Subject: Hand-cranked fruit crusher for home juice makers

Hello,

We sell basket presses to gardeners and small orchards. Whole fruit hardly gives juice, so they need a hand-cranked crusher that turns halved apples and pears, and grapes, into coarse pulp. We expect to sell 2,000 a year. The works cost should stay below 90 euros.

It has to lie on the bucket that our customers already own: 30 litres, 400 mm high, 347 mm across the rim. Some have wider buckets, up to 400 mm. Nothing may be clamped to the bucket, and the crusher should reach at least 50 mm past the rim on both sides so that it can't drop in. It should take 8 litres of fruit at one filling.

One person works it standing. The cranking hand should need no more than 150 N on hard apples, and should clear the bucket by 30 mm. When a stalk or a stone jams it, people heave with 250 N, and nothing may slip or break. The other hand steadies the crusher with up to 120 N. It needs a proper hold, with the fingers at least 100 mm from whatever does the crushing. Fingers and pulp must be kept out of the drive.

It gets hosed down after every session, outdoors. The part that holds the fruit must come off without tools, and nothing near the fruit may need grease. Materials that touch fruit must suit the EU food contact rules (1935/2004).

It is carried from shed to garden, so please keep it below 9 kg without the bucket. It is stored on a shelf 700 mm long with 300 mm of headroom.

Could you propose a design?

Regards,
Purchasing, garden and cellar range

---

**What the hands and the fruit ask for**

I assume that hard apple halves need about 700 N at the crushing edge, and take 25 N m at the crank as the working torque. At 150 N that needs a crank of at least 25,000 / 150 = 167 mm. I choose 193 mm, which brings the hand down to 130 N. A 250 N heave then gives 48 N m. I size the drive for 60 N m, or 310 N at the grip.

**Getting hold of a round, wet fruit**

Two smooth rollers are the simplest crusher, but they don't bite. For a piece 40 mm thick between 52 mm rollers set 3 mm apart, the contact angle is acos(27.5 / 46) = 53°, which needs a friction coefficient of 1.3. At a coefficient of 0.3 the rollers would have to be over 800 mm across.

One toothed rotor against a fixed plate saves a shaft. To leave the same 55 mm wide wedge for the fruit, its points must run at about 52 mm radius, where 25 N m gives only 480 N.

So there are two rotors, 55 mm apart, turning inward at the top. Stacks of toothed discs would bite too, but they need fixed combs to clear them, and leave many narrow slots to wash. I use fluted rollers with three toothed blades each. Each blade runs through a flute of the other roller and pushes the pulp out of it. The points run at 33.9 mm radius, so 25 N m gives 740 N there.

**Rollers, blades and shafts**

The rollers are acetal, 52 mm across and 110 mm long, turned, broached and milled. In steel each would weigh about 1.1 kg more. The flutes reach down to 19 mm radius, so the points pass 55 - 33.9 - 19 = 2.1 mm clear.

The blades are 420 stainless at 52 HRC, ground to 3.45 mm for a 3.5 mm slot. Two pins hold each one and can be driven out to change it.

Rollers and gears are pressed onto a 14 mm hexagon, which keeps juice from getting underneath. The drive shaft is weakest at the 9.85 mm square for the crank. Counting only the circle inside that square, 60 N m of torque and 29 N m of bending give about 630 MPa. Type 304 would yield, so the shafts are 420 hardened to 48 HRC.

**Turning the second roller without grease**

Two equal gears couple the shafts. Steel gears want grease, so these are acetal, hobbed, and run dry. If the whole jam passes through them, the mesh carries 60,000 / 27.5 = 2.2 kN. With a form factor near 0.37, module 4 and 25 mm width at the root give about 59 MPa, against a yield of about 65. Module 3 would reach 79 MPa. Hence 13 coarse teeth.

The journals run in plain acetal blocks with 0.2 mm clearance. Three M6 bolts hold each pair of blocks, through stainless sleeves. Loose collars take end thrust.

**Lying on somebody else's bucket**

A ring shaped to the rim would fit one bucket only. Two 25 mm square steel tubes, 590 mm long, lie across any rim up to 400 mm and reach 95 mm past the widest. Two steel angles join them. Four plastic buffers below the bars stand round the rim. The rear pair has three sets of holes, for rims up to 348, 374 and 404 mm. The front pair keeps the bucket away from the crank.

The frame is sawn, MIG welded and drilled in a jig afterwards, so that weld distortion doesn't move the bearing holes. Then it is powder coated.

**Eight litres under a low shelf**

A narrow hopper with a 250 x 210 mm mouth would need about 236 mm of slope for 8 litres. With the handle on top, the crusher would then stand about 330 mm high. With a mouth of about 350 x 294 mm, 171 mm of slope already holds more than 9 litres.

A deep-drawn hopper would have fewer seams. But if its tool costs 50,000 euros, that is 25 euros on each crusher in the first year, over a quarter of the cost aim. So the hopper is mostly 1 mm stainless sheet, laser cut, folded and spot welded, with hemmed rims. The side walls run on down as guides, 2.6 mm from the points, so that large pieces can't fall past the rollers.

**Off without tools**

The hopper's box drops between the bars and angles, and its feet rest on the angles. Four turn catches lie over the feet, held by wave washers. Turned aside, they free the hopper, and slots open at the bottom let it lift over the shafts. A sheet guard in front covers the gears.

Below, that guard alone would leave an opening of 160 x 34 mm towards the bucket. A pan of 1 mm stainless sheet closes it, held under the front bar by two screws and drained by 5 mm holes. Its rear lip stands just below the hopper's end wall. Two tongues on the lip fill the shaft slots below the gear hubs, where pulp would otherwise find holes 28 mm wide and 13 mm high.

A disc on each gear hub covers the 2 mm gap round it. It is turned in one piece with the gear. At 38 mm across it passes 2 mm clear of the other roller's points.

**A hold for the other hand**

A beech crossbar spans the mouth and is screwed to both end walls. Its underside is about 150 mm above the points. The box sides are 1.5 mm thick because they carry this hand's force into the frame.

**Order of assembly**

1. Weld, drill and coat the frame; weld and coat the crank.
2. Weld up the hopper and screw on the crossbar.
3. Fit the end caps, buffers and pan, and rivet on the catches.
4. Press each roller onto its shaft and pin in its blades. Press on the gear, then add collars and bearing blocks.
5. Lower both rotors, meshed so that each blade runs through the middle of a flute. If none of the meshes does that, press one gear on again a flat further round.
6. Drop in the sleeves and bolt down the blocks.
7. Lower the hopper and turn the catches.
8. Fit the grip to the crank, then fit the crank and tighten its screw.

**Check against the brief**

- Coarse pulp from apples, pears and grapes: to be tested with each fruit.
- Worked standing: missed. The grip passes only 245 to 631 mm above the ground, so the user stoops. The bucket needs a stand, and the leg must suit it.
- Rim up to 400 mm, 50 mm overlap: met, 95 mm.
- 8 litres: met, about 9.3 to the rim.
- 150 N at the crank: 130 N by calculation; to be tested on hard apples.
- 250 N heave: missed if the push is straight down or up, because the crusher then tips unless the other hand bears down with over 250 N or about 950 N; missed sideways too, as it swings round the bucket. The strength of the drive is to be tested. Nominal stresses stay below yield even at 60 N m, but local peaks in the acetal, at the tooth fillets and the ends of the blade slots, will pass it. There is no reserve beyond 60 N m. Wider gears and rounder slot ends are to be worked out.
- Cranking hand 30 mm clear: met, about 55 mm from grip to rim.
- Steadying hand: height met, about 125 mm with fingers round the bar. The 120 N is missed when the crank is pulled straight up with 130 N, and when it is pushed sideways: that turns the crusher round the rim with 130 N x 0.289 m = 38 N m, and 120 N at the crossbar's very end holds back only 22 N m. I design for 150 N.
- Fingers and pulp out of the drive: met for fingers, missed in part for pulp. From above and in front the gaps round the collars are under 7 mm, and from below the widest openings are the pan's 5 mm drain holes. Juice and fine pulp can still creep through the slits of about 2 mm behind the discs, beside the tongues and above the pan's lip. They drain through the pan; whether they clog the gears is to be tested, and the slits must be closed further.
- Hopper off without tools: met.
- No grease near the fruit: met for rollers and gears. The bearing blocks, outside the chamber, have oil holes; whether they can run dry for good is to be tested.
- Hosing outdoors: not shown. The bars are mild steel inside, where powder hardly reaches, and the crank and grip screws are plain steel; all need rust protection.
- Food contact: declarations still to be obtained. Juice reaches the rear collars, so the collars are left as bright stainless. It can also creep past them to the blackened shafts and splash the painted frame, so those finishes need checking too.
- 9 kg: estimated at 6.9 kg (frame with pan 2.2, hopper 2.2, rotors with bearings and catches 1.9, crank 0.6); to be weighed. That leaves 2.1 kg for the stand, leg and lids. Lids of 1 mm sheet would take 0.8 kg of it, so the sum is to be checked once all are drawn.
- Shelf: 596 mm long and about 265 mm high with the crank level; to be checked again with the leg folded.
- 90 euros: not costed; due before release, with stand, leg and lids. Folded sheet, stock tube, plain bearings and the absence of moulds and draw tools serve it.

None of these weak spots is settled:

- The grip stands about 150 mm in front of the front bar. Pushing down with 130 N tips the crusher unless the other hand bears down with about 120 N. Pulling up with 130 N lifts the front unless that hand bears down with about 450 N at the middle of the crossbar. The front bar needs a folding leg that locks, with a plate to stand on out past the grip, so that the ground takes the push and the user's weight the pull. Room for the leg and the user's shins beside the crank, its length on uneven ground and its hold against sideways pushes and heaves are to be worked out.
- The play of bolts, sleeves and journals lets the shaft centres vary by an estimated 0.5 mm either way. The gears lose their backlash at 54.4 mm, which leaves under 0.1 mm for warm, wet acetal, and the points may then pass less than 2 mm from the flutes. It needs less play or thinner teeth.
- The hopper's mouth is open, so a hand can still reach the blades. Two lids that fall shut must cover it during cranking; finger room round the crossbar is to be worked out.

The stand, leg and lids aren't in the model below yet. It can't be released without them.

design.py (build123d, millimetres) builds the pieces and their assembly, and ends with product, the parts list, where each made piece names the folder of its shop programs. Its other words: bodies: what moves as one, the first standing still; joins: how the copies of a body hold; joints: a tree, each at 0 in the pose drawn; after: joints that move first; holds_by: the pair that keeps a setting, or hand, or load; stops: copies that meet at the end of a range; couples: gears, screws, belts and cables; order: each copy with the way it comes from, and how far; show: about six seconds of the product at work; set: formed after fitting; comes_out: pulls right out; carries: the load of its use; yearly: how many are made in a year; spec: the ratings, loads, sizes and flows of such a product; tolerances: datums, sizes and fits that matter, by piece.

FILE: design.py
from math import acos, atan, cos, degrees, hypot, pi, radians, sin, sqrt, tan

from build123d import *


# Bucket
BUCKET_H, BUCKET_FOOT_D, BUCKET_WALL = 400, 292, 2
BUCKET_D, RIM_D, RIM_H, BAND_D, BAND_H = 330, 347, 9, 344, 26
LUG_ANGLE, LUG_SPAN, LUG_W, LUG_H = 56, 351, 60, 45
BAIL_D, BAIL_R, BAIL_TIP, BAIL_Z, BAIL_SAG = 4, 181, 168, BUCKET_H - 28, 24

# Frame
TUBE, TUBE_WALL, TUBE_R = 25, 2, 3
BAR_L, BAR_Y, DECK = 590, 90, BUCKET_H + TUBE
CROSS_L, CROSS_X, ANGLE_WALL = 2 * BAR_Y - TUBE, 80, 4
CAP_H, BUFFER_D, BUFFER_H, BUFFER_X = 3, 25, 9, 140
CAP_PLUG, CAP_RIBS, BUFFER_FLOOR, BUFFER_HOLE = 12, (4, 7, 10), 4, 4.5
# The buffers stand round the rim, and the front pair keeps it clear of the crank.
REAR_BUFFER_XS = (178, 196, 214)  # places for rims to 348, 374 and 404 across
BUCKET_Y = (REAR_BUFFER_XS[0] ** 2 - BUFFER_X**2) / (4 * BAR_Y)  # the rear pair is set to this bucket, which stands centred among the four

# Bearings and shafts
CENTRES, AXIS_H, BORE, EDGE = 55, 13, 12, 0.5
AXIS_Z, JOURNAL = DECK + AXIS_H, BORE - 0.2
BLOCK_L, BLOCK_W, BLOCK_H, BLOCK_GAP, HUMP_R, HUMP_FILLET = 62, 20, 10, 0.4, 13.5, 1
BLOCK_Y = BAR_Y + (TUBE - BLOCK_W) / 2
OIL_D, OIL_CUP_D, BOLT_L, WASHER_T = 2.5, 6, 45, 1.6
BOLT_HOLE, BOLT_THREAD, SLEEVE_D, SLEEVE_HOLE = 6.2, 18, 9, 9.1
SLEEVE_L = BLOCK_H - 0.05  # it stands on the bar, and bears the bolt (4 N m) once the block is nipped
STUB_END, CRANK_END = BLOCK_Y + BLOCK_W / 2, 183
HEX, HEX_HOLE, END_PLAY = 14, 13.95, 1  # rollers and gears are pressed on, so that no juice gets under them

# Rollers: the blades of each run through the flutes of the other, and wipe them
ROLLER_D, ROLLER_L, ROLLER_EDGE = 52, 110, 1
FLUTE_D, FLUTE_DEPTH, FLUTE_ANGLE = 16, 7, 39
FLUTE_AT = Vector((ROLLER_D + FLUTE_D) / 2 - FLUTE_DEPTH, 0).rotate(Axis.Z, FLUTE_ANGLE)
BLADES, BLADE_T, BLADE_H, BLADE_SEAT, RAKE = 3, 3.45, 21, 12.5, 5  # the face lies behind the axis, so that the points hook
POINTS, POINT_H, GULLET_R, BEVEL, BLADE_SLOT = 10, 8, 2, 35, 3.5  # the blade is ground to fill its slot
DOWEL_D, DOWEL_L, DOWEL_PITCH, DOWEL_H, DOWEL_HOLE, BLADE_HOLE = 4, 30, 77, 5.5, 3.9, 4.4
DOWELS = [Pos(FLUTE_AT.X - (FLUTE_D + DOWEL_L) / 2, BLADE_SEAT + DOWEL_H, side * DOWEL_PITCH / 2) * Rot(Y=90) for side in (1, -1)]
MODULE, TEETH, SHIFT, GEAR_W, GEAR_CONE, HUB_L = 4, 13, 0.35, 25, 30, 8
GEAR_D, GEAR_ROOT_D = MODULE * (TEETH + 2 * SHIFT + 2), MODULE * (TEETH + 2 * SHIFT - 2.5)
DISC_D, DISC_T = 38, 2  # covers the gap round the hub, and clears the other roller's points
ROTOR_L, COLLAR_D = ROLLER_L + HUB_L + GEAR_W, 24
HEX_L, COLLAR_L = ROTOR_L - 2 * EDGE, BLOCK_Y - (BLOCK_W + ROTOR_L + END_PLAY) / 2

# Hopper: half widths, and heights above the bars
SHEET, LAP, HEM, CORNER_GAP, RELIEF = 1, 10, 10, 3, 1.5  # hems stay open so that they don't crack
HOPPER_Y = (ROTOR_L - ROLLER_L) / 2
THROAT_X, THROAT_Y, THROAT_Z = 77, 59, 37
MOUTH_X, MOUTH_Y, MOUTH_Z = 177, 147, 208
END_LEAN = atan((MOUTH_Y - THROAT_Y) / (MOUTH_Z - THROAT_Z))
SIDE_LEAN = atan((MOUTH_X - THROAT_X) / (MOUTH_Z - THROAT_Z))
HEM_TOP = MOUTH_Z + 2 * SHEET * (1 - cos(END_LEAN) - sin(END_LEAN))
GUARD_Y, SLOT_W, SLOT_TOP = 76.5, 31, 30.5
FOOT_L, FOOT_W, SPOT_D, SPOT_DEPTH = 92, 7.5, 5.5, 0.2
BOX_T = 1.5  # the box sides carry the hand on the crossbar
SPIGOT, SHAFT_SLOT = 12, COLLAR_D + 4  # the box reaches into the frame, and straddles hubs and collars
GUIDE_X, GUIDE_LEG = 64, 20  # the side walls run on down beside the rollers

# Gear pan: its lip stands below the hopper's end wall, with a tongue in each shaft slot
PAN_GAP, PAN_FRONT, PAN_EAR, PAN_DRAIN = 2, 7, 16, 5  # the front edge is measured from the middle of the bar
PAN_W, PAN_LIP = 2 * CROSS_X - PAN_GAP, TUBE - SPIGOT - SHEET - PAN_GAP
PAN_TONGUE = TUBE - SHEET + AXIS_H - COLLAR_D / 2 - PAN_GAP

# Catches
CATCH_D, CATCH_T, CATCH_FLAT, WING_H = 35, 2, 5, 10
CATCH_X, CATCH_PITCH, CATCH_TURNS = 98, 39, (10, -30)
SHIM_D, CATCH_LIFT = 20, 2  # the shims under the catches centre the hopper by its feet
PIVOT_D, PIVOT_HOLE, PIVOT_HEAD_H, TAIL_D, TAIL_HEAD_D = 5, 5.2, 2, 4.1, 6.5
SEAT_D, SEAT_T, WAVE_T, WAVE_ROOM = 12, 3, 0.5, 0.7  # the rolled angle is spot-faced to size for the wave washer
SHOULDER_L = CATCH_LIFT + SEAT_T + WAVE_ROOM
TAB_R, TAB_W, TAB_H = 18, 6, 3  # stop tab, which meets the cross member's edge at open and at shut
TAB_SWING = degrees(acos((CROSS_X + TUBE - CATCH_X) / hypot(TAB_R, TAB_W / 2)) - atan(TAB_W / 2 / TAB_R))
CATCH_YS = (HOPPER_Y - CATCH_PITCH / 2, HOPPER_Y + CATCH_PITCH / 2)
CATCHES = [(x, y, turn) for x in (CATCH_X, -CATCH_X) for y, turn in zip(CATCH_YS, CATCH_TURNS)]

# Crossbar
WOOD_L, WOOD_H, WOOD_T, WOOD_CORNER, WOOD_EDGE = 328, 32, 20, 7, 3
NOTCH_X, NOTCH_H, NOTCH_W, NOTCH_MOUTH, NOTCH_R = MOUTH_Y + 4.5, 9, 6, 21, 3  # round corners for the router
EAR_W, EAR_L, EAR_HOLE, MORTISE_W = 11, 5, 4, 12  # an ear of each end wall lies in a mortise under the bar
EAR_Y = MOUTH_Y + 2 * SHEET * (cos(END_LEAN) - sin(END_LEAN)) + EAR_L
EAR_SCREW_D, EAR_SCREW_L, PILOT_D = 3.5, 19, 2.5

# Crank
BOSS_D, BOSS_L = 30, 20
BOSS_Y = BOSS_L / 2 - CRANK_END
SOCKET, SOCKET_R, SQUARE, RUN_OUT_D, CRANK_SCREW_L = 10, 2, 9.85, 10, 25  # a square drives, and the screw clamps it
TIP_D, RECESS_D, RECESS_L = 9.8, 12.5, 1.5  # the shaft's round tip has to pass the square hole
CRANK_R, ARM_W, ARM_T, ARM_BEND_R = 193, 25, 8, 16
ARM_START, ARM_KNEES, ARM_OFFSET, ARM_TAIL, ARM_CROWN = 10, (29, 108), 19, 8, 4
PIN_D, PIN_HOLE, PIN_SPIGOT, PIN_SPIGOT_L, PIN_TAP = 12, 10, 9.9, 5, 11
GRIP_D, GRIP_L, GRIP_NOSE, GRIP_PLAY = 25, 117, 3, 0.5
PIN_L = GRIP_L + 2 * GRIP_PLAY
GRIP_WASHER_D, GRIP_WASHER_T = 20, 1.5

UP = (Align.CENTER, Align.CENTER, Align.MIN)
DOWN = (Align.CENTER, Align.CENTER, Align.MAX)
OUT = (Align.CENTER, Align.MIN)


def make_bar():
    with BuildPart() as p:
        with BuildSketch(Plane.YZ):
            RectangleRounded(TUBE, TUBE, TUBE_R)
            offset(amount=-TUBE_WALL, mode=Mode.SUBTRACT)
        extrude(amount=BAR_L / 2, both=True)
        with Locations((0, BAR_Y - BLOCK_Y)), GridLocations(CENTRES, 0, 3, 1):
            Hole(BOLT_HOLE / 2)
        with Locations([(side * x, 0) for side in (1, -1) for x in (CENTRES / 2, BUFFER_X, *REAR_BUFFER_XS)]):  # the inner two hold the gear pan
            Cylinder(2, TUBE, align=DOWN, mode=Mode.SUBTRACT)  # M4; the spare holes drain the tube
    return p.part


def cross_member(side):
    with BuildPart() as p:
        with BuildSketch(Plane.YZ):
            Rectangle(TUBE, ANGLE_WALL, align=Align.MIN)
            Rectangle(ANGLE_WALL, TUBE, align=Align.MIN)
        extrude(amount=CROSS_L / 2, both=True)
        with Locations([(side * y, CATCH_X - CROSS_X, ANGLE_WALL) for y in CATCH_YS]):
            CounterBoreHole(PIVOT_HOLE / 2, SEAT_D / 2, ANGLE_WALL - SEAT_T)
    return p.part


def make_right_cross_member():
    return cross_member(1)


def make_left_cross_member():
    return cross_member(-1)


def block_outline():
    with BuildSketch() as s:
        with Locations(((BLOCK_L - CENTRES + BLOCK_GAP) / 2, 0)):
            Rectangle(BLOCK_L, BLOCK_H, align=OUT)
        Rectangle(2 * HUMP_R, AXIS_H, align=OUT)
        with Locations((0, AXIS_H)):
            Circle(HUMP_R)
        split(bisect_by=Plane.ZX)
    return s.sketch


def make_bearing_block():
    with BuildPart() as p:
        extrude(Plane.XZ * block_outline(), BLOCK_W / 2, both=True)
        fillet(p.edges().filter_by(Axis.Y).group_by(Axis.Z)[1].sort_by(Axis.X)[1:3], HUMP_FILLET)
        with GridLocations(CENTRES, 0, 2, 1):  # two blocks share the inner bolt
            Hole(SLEEVE_HOLE / 2)
        with Locations((0, 0, AXIS_H + HUMP_R)):
            CounterSinkHole(OIL_D / 2, OIL_CUP_D / 2, HUMP_R, 90)
        with Locations(Pos(Z=AXIS_H) * Rot(X=90)):
            Hole(BORE / 2)
    return p.part


def shaft(front):
    with BuildPart() as p:
        with BuildSketch(Plane.YZ.offset(-STUB_END)):
            Circle(JOURNAL / 2)
        extrude(amount=STUB_END + front)
        rims = p.edges().filter_by(GeomType.CIRCLE).sort_by(Axis.X)
        chamfer([rims[0], rims[-1]], EDGE)
        with BuildSketch(Plane.YZ):  # the flats drive the roller and the gear
            RegularPolygon(HEX / 2, 6, major_radius=False)
        extrude(amount=HEX_L / 2, both=True)
        fillet(p.edges(Select.LAST).filter_by(GeomType.CIRCLE), EDGE)
    return p.part


def make_drive_shaft():
    with BuildPart() as p:
        add(shaft(CRANK_END))
        for plane in (Plane.XY, Plane.XZ):  # the square runs out behind the boss
            with BuildSketch(plane), Locations((CRANK_END, 0)), GridLocations(0, SQUARE + RUN_OUT_D, 1, 2):
                SlotCenterToCenter(2 * BOSS_L, RUN_OUT_D)
            extrude(amount=BORE, both=True, mode=Mode.SUBTRACT)
        with BuildSketch(Plane.YZ.offset(CRANK_END)):
            Circle(BORE)
            Circle(TIP_D / 2, mode=Mode.SUBTRACT)
        extrude(amount=-RECESS_L, mode=Mode.SUBTRACT)
    return p.part


def make_idler_shaft():
    return shaft(STUB_END)


def gear_tooth():
    """A 20 degree involute tooth."""
    pitch = MODULE * TEETH / 2
    base, foot, tip = pitch * cos(radians(20)), pitch - 1.6 * MODULE, GEAR_D / 2
    radii = [base + (tip - base) * (k / 5) ** 2 for k in range(6)]
    involute = {r: tan(acos(base / r)) - acos(base / r) for r in (pitch, *radii)}
    half = (pi / 2 + 2 * SHIFT * tan(radians(20))) / TEETH + involute[pitch]
    flank = [Vector(r, 0).rotate(Axis.Z, degrees(half - involute[r])) for r in radii]
    with BuildSketch() as s:
        with BuildLine():
            Polyline((foot, 0), flank[0] * foot / base, flank[0])
            Spline(flank)
            Line(flank[-1], (flank[-1].X, 0))
            mirror(about=Plane.XZ)
        make_face()
    return s.sketch


def make_gear():
    root, tooth = GEAR_ROOT_D / 2, gear_tooth()
    with BuildPart() as p:  # runs dry, and is rinsed with the rollers
        with BuildSketch() as s:
            Circle(root)
            with PolarLocations(0, TEETH):
                add(tooth)
            fillet(s.vertices().sort_by_distance((0, 0))[: 2 * TEETH], 0.35 * MODULE)
        extrude(amount=GEAR_W)
        with BuildSketch(Plane.XZ):  # the teeth's ends slope, to clear the hopper and lead it in
            Polygon((root - EDGE, 0), (GEAR_D, 0), (GEAR_D, (GEAR_D - root + EDGE) * tan(radians(GEAR_CONE))), align=None)
        revolve(mode=Mode.SUBTRACT)
        Cylinder(COLLAR_D / 2, HUB_L, align=DOWN)
        with Locations((0, 0, -HUB_L)):
            Cylinder(DISC_D / 2, DISC_T, align=UP)
        with BuildSketch():
            RegularPolygon(HEX_HOLE / 2, 6, major_radius=False)
        extrude(amount=GEAR_W, both=True, mode=Mode.SUBTRACT)
    return p.part


def make_roller():
    with BuildPart() as p:
        Cylinder(ROLLER_D / 2, ROLLER_L)
        chamfer(p.edges().filter_by(GeomType.CIRCLE), ROLLER_EDGE)
        with BuildSketch():
            RegularPolygon(HEX_HOLE / 2, 6, major_radius=False)
            with PolarLocations(0, BLADES):
                with Locations((-RAKE - BLADE_T / 2, BLADE_SEAT)):
                    Rectangle(BLADE_SLOT, BLADE_H, align=OUT)
                with Locations(FLUTE_AT):
                    Circle(FLUTE_D / 2)
        extrude(amount=ROLLER_L, both=True, mode=Mode.SUBTRACT)
        with PolarLocations(0, BLADES), Locations(DOWELS):
            Cylinder(DOWEL_HOLE / 2, ROLLER_D, mode=Mode.SUBTRACT)
    return p.part


def blade_blank(thickness=BLADE_T):
    with BuildPart() as p:
        with BuildSketch() as s:
            points = [(ROLLER_L / 2 * (1 - k / POINTS), BLADE_H if k % 2 else BLADE_H - POINT_H) for k in range(2 * POINTS + 1)]
            Polygon((-ROLLER_L / 2, 0), (ROLLER_L / 2, 0), *points, align=None)
            fillet(s.vertices().group_by(Axis.Y)[1], GULLET_R)
            with Locations((0, DOWEL_H)), GridLocations(DOWEL_PITCH, 0, 2, 1):
                Circle(BLADE_HOLE / 2, mode=Mode.SUBTRACT)
        extrude(amount=thickness)
    return p.part


def make_blade():
    with BuildPart() as p:
        add(blade_blank())
        split(bisect_by=Plane(Pos(Y=BLADE_H) * Rot(X=-BEVEL)), keep=Keep.BOTTOM)
    return p.part


def ring(outside, bore, length):
    with BuildPart() as p:
        Cylinder(outside / 2, length, align=UP)
        Hole(bore / 2)
    return p.part


def make_bolt_sleeve():
    return ring(SLEEVE_D, BOLT_HOLE, SLEEVE_L)


def make_collar():
    return ring(COLLAR_D, BORE, COLLAR_L)  # takes the end thrust to the bearing block


def bend(a, b, angle, t=SHEET):
    """Adds a bend of radius t at the base panel's edge a-b (metal on the left, + folds up), and gives the flange's plane."""
    a, b, up = Vector(a), Vector(b), Vector(0, 0, t)
    edge, centre = Plane((a + b) / 2, a - b, up), 2 * up if angle > 0 else -up
    revolve(Face(Wire.make_polygon([a, b, b + up, a + up])), Axis(edge.origin + centre, edge.x_dir * angle), abs(angle))
    return Plane(edge.location * Pos(centre) * Rot(X=angle) * Pos(-centre))


def setback(angle, t=SHEET):
    return 2 * t * tan(angle / 2)


def spot_welds(flange, count, span, t=SHEET):
    """Adds a row of electrode dents along a lap."""
    with Locations(flange * Pos(0, LAP / 2, t)), GridLocations(span / (count - 1), 0, count, 1):
        Cylinder(SPOT_D / 2, SPOT_DEPTH, align=DOWN, mode=Mode.SUBTRACT)


def wall_edge(throat, mouth, lean, start):
    """Lower and upper end of a hopper wall's right edge, from the middle of the throat."""
    slant = (MOUTH_Z - THROAT_Z) / cos(lean)
    return [(throat + (mouth - throat) * y / slant, y) for y in (start, slant - 2 * SHEET)]


def make_end_wall():
    corner = acos(sin(END_LEAN) * sin(SIDE_LEAN))
    (x0, y0), (x1, y1) = wall_edge(THROAT_X, MOUTH_X, END_LEAN, setback(END_LEAN))
    seam, skirt = hypot(x1 - x0, y1 - y0), THROAT_Z + SPIGOT - y0
    x0, x1 = (x - SHEET * tan(corner / 2) * seam / (y1 - y0) for x in (x0, x1))
    hem = x1 - CORNER_GAP, EAR_W / 2 + RELIEF
    with BuildPart() as p:
        with BuildSketch():
            Polygon((-x0, y0), (x0, y0), (x1, y1), (-x1, y1), align=None)
        extrude(amount=SHEET)
        for a, b, ends in (((x0, y0), (x1, y1), (35, 50)), ((-x1, y1), (-x0, y0), (50, 35))):
            lap = bend(a, b, -degrees(corner))
            with BuildSketch(lap):
                Trapezoid(seam, LAP, *ends, align=OUT)
            extrude(amount=SHEET)
            spot_welds(lap, 5, seam - 3 * LAP)
        for side in (1, -1):
            with BuildSketch(bend(*[(side * x, y1) for x in hem][::side], 180)):
                Trapezoid(hem[0] - hem[1], HEM, *(90, 60)[::side], align=OUT)
            extrude(amount=SHEET)
        with BuildSketch(bend((EAR_W / 2, y1), (-EAR_W / 2, y1), 90 - degrees(END_LEAN))):
            Rectangle(EAR_W, EAR_L, align=OUT)
            with Locations((0, EAR_L)):
                Circle(EAR_W / 2)
                Circle(EAR_HOLE / 2, mode=Mode.SUBTRACT)
            split(bisect_by=Plane.ZX)
        extrude(amount=SHEET)
        with BuildSketch(bend((-x0, y0), (x0, y0), degrees(END_LEAN))):  # end of the crushing chamber
            Rectangle(2 * x0, skirt, align=OUT)
            with Locations((0, skirt)), GridLocations(CENTRES, 0, 2, 1):
                SlotCenterToCenter(2 * (AXIS_H + SPIGOT), SHAFT_SLOT, rotation=90, mode=Mode.SUBTRACT)
        extrude(amount=SHEET)
    return p.part


def make_side_wall():
    (x0, y0), (x1, y1) = wall_edge(THROAT_Y - SHEET, MOUTH_Y - SHEET, SIDE_LEAN, 0)
    knee = (GUIDE_X + SHEET / cos(SIDE_LEAN) - THROAT_X) / sin(SIDE_LEAN) - SHEET * tan(SIDE_LEAN) + setback(SIDE_LEAN)
    with BuildPart() as p:
        with BuildSketch():
            Polygon((-x0, y0), (-THROAT_Y, knee), (THROAT_Y, knee), (x0, y0), (x1, y1), (-x1, y1), align=None)
        extrude(amount=SHEET)
        with BuildSketch(bend((x1 - CORNER_GAP, y1), (CORNER_GAP - x1, y1), 180)):
            Trapezoid(2 * (x1 - CORNER_GAP), HEM, 30, align=OUT)
        extrude(amount=SHEET)
        with BuildSketch(bend((-THROAT_Y, knee), (THROAT_Y, knee), degrees(SIDE_LEAN))):  # the guide is welded between the end walls
            Rectangle(2 * THROAT_Y, GUIDE_LEG, align=OUT)
        extrude(amount=SHEET)
    return p.part


def make_box_side():
    half, heel = THROAT_Y + SHEET, 2 * BOX_T
    top = THROAT_Z - (BOX_T - SHEET) / tan(SIDE_LEAN) - setback(SIDE_LEAN, BOX_T)
    with BuildPart() as p:
        with BuildSketch(), Locations((0, -SPIGOT)):
            Rectangle(2 * half, top + SPIGOT, align=OUT)
            Rectangle(FOOT_L + RELIEF, heel + SPIGOT, align=OUT, mode=Mode.SUBTRACT)
            with GridLocations(FOOT_L + RELIEF, 0, 2, 1):
                SlotOverall(2 * (heel + SPIGOT + RELIEF), RELIEF, rotation=90, mode=Mode.SUBTRACT)
        extrude(amount=BOX_T)
        with BuildSketch(bend((-FOOT_L / 2, heel), (FOOT_L / 2, heel), 90, BOX_T)):
            Trapezoid(FOOT_L, FOOT_W, 45, align=OUT)
        extrude(amount=BOX_T)
        lap = bend((half - CORNER_GAP, top), (CORNER_GAP - half, top), degrees(SIDE_LEAN), BOX_T)
        with BuildSketch(lap):
            Trapezoid(2 * (half - CORNER_GAP), LAP, 55, align=OUT)
        extrude(amount=BOX_T)
        spot_welds(lap, 4, 2 * (half - CORNER_GAP - LAP), BOX_T)
    return p.part


def make_gear_guard():
    depth = GUARD_Y + HOPPER_Y - THROAT_Y - 2 * SHEET
    top = THROAT_Z + depth / tan(END_LEAN) - 1.5 * setback(END_LEAN)
    corner, lean = top - 2 * SHEET, degrees(END_LEAN)
    with BuildPart() as p:
        with BuildSketch(), Locations((0, -SPIGOT)):
            Rectangle(2 * THROAT_X, top + SPIGOT, align=OUT)
            with GridLocations(CENTRES, 0, 2, 1):
                SlotOverall(2 * (SLOT_TOP + SPIGOT), SLOT_W, rotation=90, mode=Mode.SUBTRACT)
        extrude(amount=SHEET)
        for side in (1, -1):
            cheek = bend(*[(side * THROAT_X, -SPIGOT), (side * THROAT_X, corner)][::side], -90)
            with BuildSketch(cheek):
                Trapezoid(corner + SPIGOT, depth + LAP - SHEET, *(lean, 90)[::side], align=OUT)
            extrude(amount=SHEET)
            spot_welds(cheek * Pos(side * ((corner - SPIGOT) / 2 - LAP), depth - SHEET), 2, LAP)
        lap = bend((THROAT_X, top), (-THROAT_X, top), lean)
        with BuildSketch(lap):
            Trapezoid(2 * THROAT_X, LAP, 60, align=OUT)
        extrude(amount=SHEET)
        spot_welds(lap, 5, 2 * (THROAT_X - LAP))
    return p.part

def make_gear_pan():
    rear = BAR_Y + HOPPER_Y - THROAT_Y - 2 * SHEET
    with BuildPart() as p:
        with BuildSketch():
            with Locations((0, PAN_FRONT)):
                Rectangle(PAN_W, rear - PAN_FRONT, align=OUT)
            with GridLocations(CENTRES, 0, 2, 1):
                Rectangle(PAN_EAR, PAN_EAR)
                Circle(BUFFER_HOLE / 2, mode=Mode.SUBTRACT)
            with Locations((0, rear / 2)), GridLocations(30, 0, 5, 1):
                Circle(PAN_DRAIN / 2, mode=Mode.SUBTRACT)
        extrude(amount=SHEET)
        with BuildSketch(bend((PAN_W / 2, rear), (-PAN_W / 2, rear), 90)):
            Rectangle(PAN_W, PAN_LIP, align=OUT)
            with GridLocations(CENTRES, 0, 2, 1):
                Rectangle(COLLAR_D, PAN_TONGUE, align=OUT)
        extrude(amount=SHEET)
    return p.part


def make_catch():
    half = sqrt((CATCH_D / 2) ** 2 - CATCH_FLAT**2)
    a, b = (Vector(TAB_R - CATCH_T, side * TAB_W / 2).rotate(Axis.Z, 90 - TAB_SWING) for side in (-1, 1))
    with BuildPart() as p:
        Cylinder(CATCH_D / 2, CATCH_T, align=UP)
        split(bisect_by=Plane.XZ.offset(CATCH_FLAT), keep=Keep.BOTTOM)
        split(bisect_by=Plane(a, z_dir=a + b), keep=Keep.BOTTOM)
        with BuildSketch(bend(a, b, -90, CATCH_T)):
            Rectangle(TAB_W, TAB_H, align=OUT)
        extrude(amount=CATCH_T)
        with BuildSketch(bend((-half, -CATCH_FLAT), (half, -CATCH_FLAT), 90, CATCH_T)):
            with BuildLine():
                ThreePointArc((half, 0), (0, WING_H), (-half, 0))
                Line((-half, 0), (half, 0))
            make_face()
        extrude(amount=CATCH_T)
        with Locations((0, 0, CATCH_T)):
            CounterSinkHole(TAIL_D / 2, TAIL_HEAD_D / 2, CATCH_T, 90)
    return p.part


def crossbar_outline():
    with BuildSketch() as s:
        Rectangle(WOOD_L, WOOD_H, align=OUT)
        chamfer(s.vertices().group_by(Axis.Y)[-1], WOOD_CORNER)
        chamfer(s.vertices().group_by(Axis.Y)[0], WOOD_EDGE)
    return s.sketch


def crossbar_notches():
    with BuildSketch() as s:
        Polygon((NOTCH_X, 0), (NOTCH_X, NOTCH_H), (NOTCH_X - NOTCH_W, NOTCH_H), (NOTCH_X - NOTCH_MOUTH, 0), align=None)
        fillet(s.vertices().group_by(Axis.Y)[-1], NOTCH_R)
        mirror(about=Plane.YZ)
    return s.sketch


def make_crossbar():
    with BuildPart() as p:
        extrude(crossbar_outline(), WOOD_T / 2, both=True)
        chamfer(p.edges().filter_by(Plane.XY), WOOD_EDGE)
        extrude(crossbar_notches(), WOOD_T, both=True, mode=Mode.SUBTRACT)
        with BuildSketch(Plane.XZ), GridLocations(2 * EAR_Y - EAR_L / 2, 0, 2, 1):
            SlotCenterToCenter(EAR_L / 2, MORTISE_W)
        extrude(amount=-NOTCH_H, mode=Mode.SUBTRACT)
        with Locations(Plane.XZ.offset(-NOTCH_H)), GridLocations(2 * EAR_Y, 0, 2, 1):
            Hole(PILOT_D / 2, EAR_SCREW_L)
    return p.part

def make_crank_boss():
    with BuildPart() as p:
        Cylinder(BOSS_D / 2, BOSS_L)
        chamfer(p.edges().filter_by(GeomType.CIRCLE), EDGE)
        with Locations(*p.faces().filter_by(Plane.XY)):
            Hole(RECESS_D / 2, RECESS_L)
        with BuildSketch():
            RectangleRounded(SOCKET, SOCKET, SOCKET_R)
        extrude(amount=BOSS_L, both=True, mode=Mode.SUBTRACT)
        Cylinder(3, BOSS_D, rotation=(-90, 0, 0), align=UP, mode=Mode.SUBTRACT)  # M6
    return p.part


def make_crank_arm():
    end, (upper, lower) = CRANK_R + ARM_TAIL, ARM_KNEES
    with BuildPart() as p:
        with BuildLine(Plane.XZ):
            FilletPolyline((0, 0), (upper, 0), (lower, ARM_OFFSET), (end + ARM_W, ARM_OFFSET), radius=ARM_BEND_R)
        with BuildSketch(Plane.YZ):
            Rectangle(ARM_W, ARM_T)
        sweep()
        with BuildSketch():
            with BuildLine():
                Polyline((end, ARM_W / 2), (ARM_START, ARM_W), (ARM_START, -ARM_W), (end, -ARM_W / 2))
                ThreePointArc((end, -ARM_W / 2), (end + ARM_CROWN, 0), (end, ARM_W / 2))
            make_face()
        extrude(amount=2 * ARM_OFFSET, both=True, mode=Mode.INTERSECT)
        Hole(BOSS_D / 2)
        with Locations((CRANK_R, 0)):
            Hole(PIN_HOLE / 2)
    return p.part


def make_grip_pin():
    with BuildPart() as p:
        Cylinder(PIN_D / 2, PIN_L, align=UP)
        Cylinder(PIN_SPIGOT / 2, PIN_SPIGOT_L, align=DOWN)
        rims = p.edges().sort_by(Axis.Z)
        chamfer([rims[0], rims[-1]], EDGE)
        with Locations((0, 0, PIN_L)):
            CounterBoreHole(1.65, 2, PIN_TAP, PIN_TAP + 3)  # M4
    return p.part


def make_grip():
    with BuildPart() as p:
        Cylinder(GRIP_D / 2, GRIP_L, align=UP)
        fillet(p.edges().filter_by(GeomType.CIRCLE), GRIP_NOSE)
        Hole((PIN_D + GRIP_PLAY) / 2)
    return p.part


def make_end_cap():
    bore = TUBE - 2 * TUBE_WALL
    with BuildPart() as p:
        with BuildSketch():
            RectangleRounded(TUBE, TUBE, 2)
        extrude(amount=CAP_H)
        fillet(p.edges().group_by(Axis.Z)[-1], 1)
        Box(bore - 2, bore - 2, CAP_PLUG, align=DOWN)
        with BuildSketch(*[Plane.XY.offset(-z) for z in CAP_RIBS]):
            RectangleRounded(bore + 0.1, bore + 0.1, TUBE_R - TUBE_WALL)  # the ribs are sold 1 mm larger, and drawn bent to the bore
        extrude(amount=1.5)
        Box(bore - 6, bore - 6, CAP_PLUG, align=DOWN, mode=Mode.SUBTRACT)
    return p.part


def make_buffer():
    with BuildPart() as p:
        Cylinder(BUFFER_D / 2, BUFFER_H, align=UP)
        fillet(p.edges().sort_by(Axis.Z)[-1], 4)
        with Locations((0, 0, BUFFER_H)):
            CounterBoreHole(BUFFER_HOLE / 2, 5.5, BUFFER_H - BUFFER_FLOOR)
    return p.part


def m6_hexagon(height):
    with BuildPart() as p:
        Cylinder(5.8, height, align=UP)
        chamfer(p.edges().filter_by(GeomType.CIRCLE), 0.7)
        with BuildSketch():
            RegularPolygon(5, 6, major_radius=False)
        extrude(amount=height, mode=Mode.INTERSECT)
    return p.part


def make_bolt(length):
    with BuildPart() as p:
        Cylinder(3, length, align=DOWN)
        chamfer(p.edges().sort_by(Axis.Z)[0], 0.6)
        add(m6_hexagon(4))
    return p.part


def make_lock_nut():
    with BuildPart() as p:
        add(m6_hexagon(5.2))
        Cylinder(4.4, 7, align=UP)
        Hole(3)
    return p.part


def make_button_screw():
    with BuildPart() as p:  # M4 x 10
        Cylinder(2, 10, align=DOWN)
        chamfer(p.edges().sort_by(Axis.Z)[0], 0.4)
        Cylinder(3.8, 2.2, align=UP)
        fillet(p.edges().sort_by(Axis.Z)[-1], 1.8)
        with BuildSketch(p.faces().sort_by(Axis.Z)[-1]):
            RegularPolygon(1.25, 6, major_radius=False)
        extrude(amount=-1.8, mode=Mode.SUBTRACT)
    return p.part


def make_catch_rivet():
    with BuildPart() as p:  # as set: its tail fills the catch's countersink
        Cylinder(PIVOT_D / 2, SHOULDER_L, align=DOWN)
        Cylinder(TAIL_D / 2, CATCH_T, align=UP)
        with Locations((0, 0, CATCH_T)):
            Cone(TAIL_D / 2, TAIL_HEAD_D / 2, (TAIL_HEAD_D - TAIL_D) / 2, align=DOWN)
        with Locations((0, 0, -SHOULDER_L)):
            Cylinder(PIVOT_D, PIVOT_HEAD_H, align=DOWN)
    return p.part


def make_blade_pin():
    with BuildPart() as p:
        Cylinder(DOWEL_D / 2, DOWEL_L, align=UP)
        chamfer(p.edges().filter_by(GeomType.CIRCLE), DOWEL_D / 10)
    return p.part


def make_crossbar_screw():
    with BuildPart() as p:
        Cylinder(EAR_SCREW_D / 2, EAR_SCREW_L, align=DOWN)
        chamfer(p.edges().sort_by(Axis.Z)[0], 1.4)
        Cylinder(3.3, 2.9, align=UP)
        fillet(p.edges().sort_by(Axis.Z)[-1], 1.2)
    return p.part


def make_bucket():
    foot, top = BUCKET_FOOT_D / 2, BUCKET_D / 2
    with BuildPart() as p:
        Cone(foot, top, BUCKET_H, align=UP)
        with Locations((0, 0, BUCKET_H)):
            Cylinder(RIM_D / 2, RIM_H, align=DOWN)
        fillet(p.edges().sort_by(Axis.Z)[-1], 3)
        with Locations((0, 0, BUCKET_H - RIM_H)):
            Cylinder(BAND_D / 2, BAND_H, align=DOWN)
            Box(LUG_SPAN, LUG_W, BAND_H, align=DOWN)
            with GridLocations(0, LUG_W, 1, 2):
                Box(LUG_SPAN, 2 * BUCKET_WALL, LUG_H, align=DOWN)
        with Locations((0, 0, BUCKET_WALL)):
            Cone(foot - BUCKET_WALL, top - BUCKET_WALL, BUCKET_H, align=UP, mode=Mode.SUBTRACT)
        with Locations((0, 0, BAIL_Z)), PolarLocations(BAIL_TIP - 1, 2):
            Cylinder(BAIL_D / 2, BAIL_R - BAIL_TIP, rotation=(0, 90, 0), align=UP, mode=Mode.SUBTRACT)
    return p.part


def make_bucket_handle():
    with BuildPart() as p:
        with BuildLine() as path:
            CenterArc((0, 0), BAIL_R, 0, 180)
            for side in (1, -1):
                Line((side * BAIL_R, 0), (side * BAIL_TIP, 0))
            fillet(path.vertices().sort_by_distance((0, 0))[-2:], BAIL_D)
        with BuildSketch(Plane.YZ.offset(BAIL_TIP)):
            Circle(BAIL_D / 2)
        sweep()
    return p.part


if __name__ == "__main__":
    block, gear, roller, blade, end_wall = make_bearing_block(), make_gear(), make_roller(), make_blade(), make_end_wall()
    turns, upright = (Rot(), Rot(Z=180)), Rot(Z=90) * Rot(X=90)
    bars = [turn * Pos(0, -BAR_Y, DECK - TUBE / 2) for turn in turns]
    buffers = [at * Pos(side * x, 0, -TUBE / 2) * Rot(X=180) for at, x in zip(bars, (BUFFER_X, REAR_BUFFER_XS[0])) for side in (-1, 1)]
    bolts = [Pos(x, y, DECK + BLOCK_H) for y in (-BLOCK_Y, BLOCK_Y) for x in (-CENTRES, 0, CENTRES)]
    drive, idler = axes = [Pos(side * CENTRES / 2, 0, AXIS_Z) for side in (-1, 1)]
    rollers = [at * Pos(Y=HOPPER_Y) * Rot(X=tip) for at, tip in zip(axes, (90, -90))]  # end for end, so that blade meets flute
    rows = [at * Rot(Z=k * 360 / BLADES) for at in rollers for k in range(BLADES)]
    sides = [Pos(0, HOPPER_Y, DECK) * turn for turn in turns]
    catches = [Pos(x, y, DECK + CATCH_LIFT) * Rot(Z=turn) * turns[x < 0] for x, y, turn in CATCHES]
    bucket = Pos(Y=BUCKET_Y) * Rot(Z=LUG_ANGLE)
    boss = drive * Pos(Y=BOSS_Y) * Rot(X=90)
    pin = boss * Pos(0, -CRANK_R, ARM_OFFSET + ARM_T / 2)
    assembly = Compound(children=[
        *[at * make_bar() for at in bars],  # Bar
        Pos(CROSS_X, 0, DECK) * Rot(180, 0, -90) * make_right_cross_member(),  # Right cross member-1
        Pos(-CROSS_X, 0, DECK) * Rot(180, 0, 90) * make_left_cross_member(),  # Left cross member-1
        *[at * turn * Pos(X=BAR_L / 2) * Rot(Y=90) * make_end_cap() for at in bars for turn in turns],  # End cap
        *[at * make_buffer() for at in buffers],  # Buffer
        *[at * Pos(Z=BUFFER_FLOOR) * make_button_screw() for at in buffers],  # Buffer screw
        Pos(0, -BAR_Y, DECK - TUBE - SHEET) * make_gear_pan(),  # Gear pan-1
        *[Pos(side * CENTRES / 2, -BAR_Y, DECK - TUBE - SHEET) * Rot(X=180) * make_button_screw() for side in (-1, 1)],  # Pan screw
        *[Pos(0, y, DECK) * turn * Pos(X=CENTRES / 2) * block for turn in turns[::-1] for y in (-BLOCK_Y, BLOCK_Y)],  # Bearing block
        *[at * Pos(Z=-BLOCK_H) * make_bolt_sleeve() for at in bolts],  # Bolt sleeve
        *[at * ring(12, 6.4, WASHER_T) for at in bolts],  # Washer
        *[at * Pos(Z=WASHER_T) * make_bolt(BOLT_L) for at in bolts],  # Block bolt
        *[at * Pos(Z=-BLOCK_H - TUBE) * Rot(X=180) * make_lock_nut() for at in bolts],  # Lock nut
        drive * Rot(Z=-90) * make_drive_shaft(),  # Drive shaft-1
        idler * Rot(Z=-90) * make_idler_shaft(),  # Idler shaft-1
        *[at * roller for at in rollers],  # Roller
        *[at * Pos(-RAKE, BLADE_SEAT) * Rot(Y=-90) * blade for at in rows],  # Blade
        *[at * hole * Pos(Z=-DOWEL_L / 2) * make_blade_pin() for at in rows for hole in DOWELS],  # Blade pin
        *[at * Pos(Y=GEAR_W - ROTOR_L / 2) * Rot(X=90) * gear for at in axes],  # Gear
        *[at * turn * Pos(Y=-ROTOR_L / 2) * Rot(X=90) * make_collar() for at in axes for turn in turns],  # Collar
        *[at * Pos(0, -THROAT_Y, THROAT_Z) * Rot(X=90 + degrees(END_LEAN)) * end_wall for at in sides],  # End wall
        *[at * Pos(THROAT_X, 0, THROAT_Z) * upright * Rot(X=degrees(SIDE_LEAN)) * Pos(Z=-SHEET) * make_side_wall() for at in sides],  # Side wall
        *[at * Pos(X=THROAT_X + SHEET - BOX_T) * upright * make_box_side() for at in sides],  # Box side
        Pos(0, SHEET - GUARD_Y, DECK) * Rot(X=90) * make_gear_guard(),  # Gear guard-1
        *[at * make_catch() for at in catches],  # Catch
        *[at * make_catch_rivet() for at in catches],  # Catch rivet
        *[at * Pos(Z=-CATCH_LIFT) * ring(SHIM_D, 5.3, CATCH_LIFT) for at in catches],  # Catch washer
        *[at * Pos(Z=-SHOULDER_L) * ring(10, 5.3, WAVE_T) for at in catches],  # Wave washer
        Pos(0, HOPPER_Y, DECK + HEM_TOP - NOTCH_H) * upright * make_crossbar(),  # Crossbar-1
        *[at * Pos(0, -EAR_Y, HEM_TOP - SHEET) * Rot(X=180) * make_crossbar_screw() for at in sides],  # Crossbar screw
        boss * make_crank_boss(),  # Crank boss-1
        boss * Rot(Z=-90) * make_crank_arm(),  # Crank arm-1
        drive * Pos(0, BOSS_Y, SQUARE / 2 + CRANK_SCREW_L) * make_bolt(CRANK_SCREW_L),  # Crank screw-1
        pin * make_grip_pin(),  # Grip pin-1
        pin * Pos(Z=GRIP_PLAY) * make_grip(),  # Grip-1
        pin * Pos(Z=PIN_L) * ring(GRIP_WASHER_D, 4.3, GRIP_WASHER_T),  # Grip washer-1
        pin * Pos(Z=PIN_L + GRIP_WASHER_T) * make_button_screw(),  # Grip screw-1
        bucket * make_bucket(),  # Bucket-1
        bucket * Pos(Z=BAIL_Z) * Rot(X=-BAIL_SAG) * make_bucket_handle(),  # Bucket handle-1
    ])


def copies(name, count, batch=1):
    return [f"{name}-{count * (batch - 1) + k + 1}" for k in range(count)]


def made(material, finish, *names):
    return {name: {"folder": name.lower().replace(" ", "_"), "material": material, "finish": finish} for name in names}


def put(way, travel, *names):
    return {"put": names, "from": way, "travel": travel}


def group(name, first, *steps):
    return {"group": name, "steps": [{"put": [first]}, *steps]}


def fit(at, d, size, **words):
    return {"at": at, "d": d, "size": size, **words}


def face(at, place):
    return {"at": at, "place": place}


def toleranced(datums, *features):
    return {"general": "ISO 2768-mK", "datums": datums, "features": features}


def on_shaft(n):
    return [f"Roller-{n}", *copies("Blade", BLADES, n), *copies("Blade pin", 2 * BLADES, n), f"Gear-{n}", *copies("Collar", 2, n)]


def rotor(n, first):
    steps, up = [put(FRONT, 280, f"Roller-{n}")], 1 if n == 1 else -1
    for k in range(BLADES):
        row, c, s = BLADES * (n - 1) + k + 1, cos(2 * pi * k / BLADES), sin(2 * pi * k / BLADES)
        steps += [put([-s, 0, up * c], 20, f"Blade-{row}"), put([c, 0, up * s], 50, *copies("Blade pin", 2, row))]
    steps.append(put(FRONT, 160, f"Gear-{n}"))
    for front, rear in (copies("Collar", 2, n), copies("Bearing block", 2, n)):
        steps += [put(FRONT, 120, front), put(REAR, 40, rear)]
    return group(f"rotor {n}", first, *steps)


RIGHT, LEFT, REAR, FRONT, ABOVE, BELOW = [1, 0, 0], [-1, 0, 0], [0, 1, 0], [0, -1, 0], [0, 0, 1], [0, 0, -1]
GREEN = "#0a6e1a paint"
A2 = {"material": "stainless steel 304", "finish": "stainless steel"}
BUCKET = {"bought": "30 litre food-grade bucket with wire handle", "prop": True}
JOURNALS = [[x, 0, JOURNAL / 2] for x in (-BLOCK_Y, BLOCK_Y)]
JOURNAL_FITS = [fit([x, 0, 0], JOURNAL, "h7", ra=0.4) for x, _, _ in JOURNALS]
MEMBERS = "Right cross member-1", "Left cross member-1"
# A catch lies over the hopper's foot, and frees it when its wing faces the box.
OPEN = {f"catch {k}": -90 - turn for k, (_, _, turn) in enumerate(CATCHES, 1)}
SWINGS = {name: [angle, angle + 2 * TAB_SWING] for name, angle in OPEN.items()}

product = {
    "name": "Hand-cranked fruit crusher",
    "yearly": 2000,
    "pieces": {
        **made("mild steel S235", GREEN, "Bar", "Right cross member", "Left cross member"),
        **made("structural steel S355", GREEN, "Crank boss", "Crank arm", "Grip pin"),
        **made("stainless steel 304", "stainless steel", "End wall", "Side wall", "Box side", "Gear guard", "Gear pan", "Catch", "Bolt sleeve", "Collar"),
        **made("stainless steel 420", "stainless steel", "Blade"),
        **made("stainless steel 420", "blackened steel", "Drive shaft", "Idler shaft"),
        **made("acetal (POM)", "white plastic", "Roller"),
        **made("acetal (POM)", "#f5c400 plastic", "Bearing block", "Gear"),
        **made("beech", "beech", "Crossbar", "Grip"),
        "Block bolt": {"bought": f"hexagon bolt with plain shank, ISO 4014 M6 x {BOLT_L}", **A2,
                       "threads": [{"male": True, "d": 6, "pitch": 1, "from": [0, 0, BOLT_THREAD - BOLT_L], "to": [0, 0, -BOLT_L]}]},
        "Washer": {"bought": "ISO7089 M6", **A2},
        "Lock nut": {"bought": "ISO7040 M6", **A2},
        "Blade pin": {"bought": f"ISO2338 {DOWEL_D}x{DOWEL_L}", **A2},
        "Crossbar screw": {"bought": f"TAPPING {EAR_SCREW_D}x{EAR_SCREW_L}", **A2},
        "Buffer screw": {"bought": "ISO7380 M4x10", **A2},
        "Pan screw": {"bought": "ISO7380 M4x10", **A2},
        "Crank screw": {"bought": f"ISO4017 M6x{CRANK_SCREW_L} class 10.9, thread lock"},
        "Grip screw": {"bought": "ISO7380 M4x10, thread lock"},
        "Grip washer": {"bought": "penny washer 4.3 x 20 x 1.5", **A2},
        "Catch rivet": {"bought": f"shoulder rivet 5 x {SHOULDER_L} +-0.05, tail 4", **A2, "set": True},
        "Catch washer": {"bought": f"shim washer 5.3 x {SHIM_D} x {CATCH_LIFT} +-0.03", **A2},
        "Wave washer": {"bought": "DIN137 M5", **A2},
        "End cap": {"bought": "ribbed insert for 25 x 25 x 2 tube", "material": "LDPE", "finish": "black plastic"},
        "Buffer": {"bought": "buffer foot 25 x 9 with a centre hole", "material": "PP", "finish": "white plastic"},
        "Bucket": {**BUCKET, "material": "PP", "finish": "white plastic", "grams": 1000},
        "Bucket handle": {**BUCKET, "material": "mild steel S235", "finish": "zinc steel"},
    },
    "bodies": {
        "frame": ["Bar-1"],
        "drive rotor": ["Drive shaft-1", *on_shaft(1),
                        "Crank boss-1", "Crank arm-1", "Crank screw-1", "Grip pin-1", "Grip washer-1", "Grip screw-1"],
        "idler rotor": ["Idler shaft-1", *on_shaft(2)],
        "grip": ["Grip-1"],
        "hopper": [*copies("End wall", 2), *copies("Side wall", 2), *copies("Box side", 2), "Gear guard-1", "Crossbar-1", *copies("Crossbar screw", 2)],
        **{name: [f"Catch-{k}", f"Catch rivet-{k}", f"Wave washer-{k}"] for k, name in enumerate(OPEN, 1)},
    },
    "joins": [
        *[[member, bar, "weld"] for member in MEMBERS for bar in copies("Bar", 2)],  # MIG
        ["Crank arm-1", "Crank boss-1", "weld"],  # MIG
        ["Grip pin-1", "Crank arm-1", "weld"],  # plug weld from behind
        *[[end, side, "weld"] for end in copies("End wall", 2) for side in copies("Side wall", 2)],  # spot welds; TIG down the ends of the guides
        *[[f"Box side-{k}", to, "weld"] for k in (1, 2) for to in (f"Side wall-{k}", "Gear guard-1")],  # spot welds
        *[[side, "End wall-2", "weld"] for side in copies("Box side", 2)],  # TIG, down the rear corners
        ["Gear guard-1", "End wall-1", "weld"],  # spot welds
        *[[f"Catch rivet-{k}", f"Catch-{k}", "stake"] for k in range(1, 5)],  # on the shoulder, which turns in the cross member
        *[[f"{name}-{n}", shaft, "press"] for n, shaft in enumerate(("Drive shaft-1", "Idler shaft-1"), 1) for name in ("Roller", "Gear")],
        *[[pin, f"Roller-{n}", "press"] for n in (1, 2) for pin in copies("Blade pin", 2 * BLADES, n)],  # driven out to change a blade
        *[[f"End cap-{k}", f"Bar-{(k + 1) // 2}", "press"] for k in range(1, 5)],
        *[[bar, "Bucket-1", "rests"] for bar in copies("Bar", 2)],
    ],

    "joints": [
        {"name": "crank", "type": "hinge", "on": "frame", "moves": "drive rotor", "at": [-CENTRES / 2, 0, AXIS_Z], "axis": REAR},
        {"name": "idler", "type": "hinge", "on": "frame", "moves": "idler rotor", "at": [CENTRES / 2, 0, AXIS_Z], "axis": REAR},
        {"name": "grip", "type": "hinge", "on": "drive rotor", "moves": "grip", "at": [-CENTRES / 2, BOSS_Y - GRIP_L / 2, AXIS_Z - CRANK_R], "axis": REAR},
        *[{"name": f"catch {k}", "type": "hinge", "on": "frame", "moves": f"catch {k}", "at": [x, y, DECK], "axis": ABOVE,
           "range": SWINGS[f"catch {k}"], "holds_by": [f"Wave washer-{k}", MEMBERS[x < 0]]} for k, (x, y, _) in enumerate(CATCHES, 1)],
        {"name": "hopper", "type": "slide", "on": "frame", "moves": "hopper", "at": [0, HOPPER_Y, DECK], "axis": ABOVE,
         "range": [0, 120], "comes_out": True, "after": OPEN, "holds_by": "hand"},
    ],
    "stops": [
        *[{"joint": "hopper", "at": 0, "between": [f"Box side-{k}", member]} for k, member in enumerate(MEMBERS, 1)],
        *[{"joint": f"catch {k}", "at": end, "between": [f"Catch-{k}", MEMBERS[x < 0]]}
          for k, (x, _, _) in enumerate(CATCHES, 1) for end in SWINGS[f"catch {k}"]],
    ],
    "couples": [{"follows": "idler", "drive": "crank", "ratio": -1, "between": ["Gear-2", "Gear-1"]}],
    "order": [
        {"put": ["Bucket-1", "Bucket handle-1"]},
        group(
            "crusher", "Bar-1",
            put(REAR, 20, *MEMBERS),
            put(REAR, 20, "Bar-2"),
            put(RIGHT, 20, "End cap-1", "End cap-4"),
            put(LEFT, 20, "End cap-2", "End cap-3"),
            *[put(BELOW, 20, *copies(name, 4)) for name in ("Buffer", "Buffer screw")],
            put(BELOW, 40, "Gear pan-1"),
            put(BELOW, 20, *copies("Pan screw", 2)),
            rotor(1, "Drive shaft-1"),
            put(ABOVE, 60, "@rotor 1"),
            rotor(2, "Idler shaft-1"),
            {"put": ["@rotor 2"], "path": [[8, 0, 0], [0, 0, 100]]},
            *[put(ABOVE, 70, *copies(name, 6)) for name in ("Bolt sleeve", "Washer", "Block bolt")],
            put(BELOW, 20, *copies("Lock nut", 6)),
            group(
                "hopper", "End wall-1", put(REAR, 120, *copies("Side wall", 2)), put(REAR, 120, "End wall-2"),
                put(RIGHT, 150, "Box side-1"), put(LEFT, 150, "Box side-2"), put(FRONT, 120, "Gear guard-1"),
                put(ABOVE, 30, "Crossbar-1"), put(BELOW, 30, *copies("Crossbar screw", 2)),
            ),
            put(ABOVE, 120, "@hopper"),  # the catches are riveted on before it, and are turned aside to let it in
            *[put(ABOVE, 10, *copies(name, 4)) for name in ("Catch washer", "Catch")],
            *[put(BELOW, 30, *copies(name, 4)) for name in ("Wave washer", "Catch rivet")],
            group(
                "crank", "Crank arm-1", put(ABOVE, 20, "Crank boss-1"), put(FRONT, 20, "Grip pin-1"),
                put(FRONT, 130, "Grip-1"), put(FRONT, 10, "Grip washer-1"), put(FRONT, 20, "Grip screw-1"),
            ),
            put(FRONT, 40, "@crank"),
            put(ABOVE, 40, "Crank screw-1"),
        ),
        put(ABOVE, 220, "@crusher"),  # by the user
    ],
    "show": [
        {"move": {"crank": 1080, "grip": -1080}, "seconds": 4.5, "steady": True},
        {"move": OPEN, "seconds": 0.7},
        {"move": {"hopper": 120}, "seconds": 1.2},
    ],
    "carries": [{"on": ["Crossbar-1"], "newtons": 150}],

    "tolerances": {
        "Bar": toleranced([[CENTRES / 2, 0, TUBE / 2], [0, -TUBE / 2, 0]],
                          *[fit([x, BAR_Y - BLOCK_Y, TUBE / 2 - 1], BOLT_HOLE, "H11", position=0.2) for x in (-CENTRES, 0, CENTRES)]),
        "Drive shaft": toleranced(JOURNALS, *JOURNAL_FITS, *[face([-BOSS_Y, 0, side * SQUARE / 2], 0.06) for side in (1, -1)]),
        "Idler shaft": toleranced(JOURNALS, *JOURNAL_FITS),
        "Bearing block": toleranced([[0, 0, 0], [(CENTRES + SLEEVE_HOLE) / 2, 0, BLOCK_H / 2]],
                                    fit([BORE / 2, 0, AXIS_H], BORE, "H9", position=0.1), face([HUMP_R + 5, 0, BLOCK_H], 0.04)),
        "Bolt sleeve": toleranced([[SLEEVE_D / 2 - 0.5, 0, 0]], fit([0, 0, SLEEVE_L / 2], SLEEVE_D, "h11"), face([SLEEVE_D / 2 - 0.5, 0, SLEEVE_L], 0.03)),
        "Collar": toleranced([[BORE - 2, 0, 0]], face([BORE - 2, 0, COLLAR_L], 0.05)),
        "Gear": toleranced([[HEX - 4, 0, -HUB_L], [0, -HEX_HOLE / 2, 0]], face([HEX, 0, GEAR_W], 0.1)),
        "Roller": toleranced([[HEX, 0, -ROLLER_L / 2], [0, -HEX_HOLE / 2, 0]], face([HEX, 0, ROLLER_L / 2], 0.1)),
        "Blade": toleranced([[0, 0, BLADE_T / 2], [0, DOWEL_H, 0]], face([0, DOWEL_H, BLADE_T], 0.02)),
        "Crank boss": toleranced([[0, -SOCKET / 2, 0], [BORE, 0, BOSS_L / 2]], face([0, SOCKET / 2, BOSS_L / 4], 0.065)),
        **{f"{name} cross member": toleranced([[0, TUBE / 2, 0]], *[face([side * y + PIVOT_D, CATCH_X - CROSS_X, SEAT_T], 0.05) for y in CATCH_YS])
           for name, side in (("Right", 1), ("Left", -1))},
    },
    "spec": {
        "size": [600, None, None],
        "grams": 8000,
        "use": "wet",
        "work": [{"drive": "crank", "by": "arm", "out": "idler", "travel": 360, "newtons": 25000}],
        "loads": [
            {"joint": "crank", "newton_metres": 60},  # a jam
            {"on": "Crossbar-1", "newtons": 150, "way": RIGHT},  # the second hand holds against the crank
            {"on": "Crossbar-1", "newtons": 80, "way": ABOVE},  # carried
        ],
    },
}
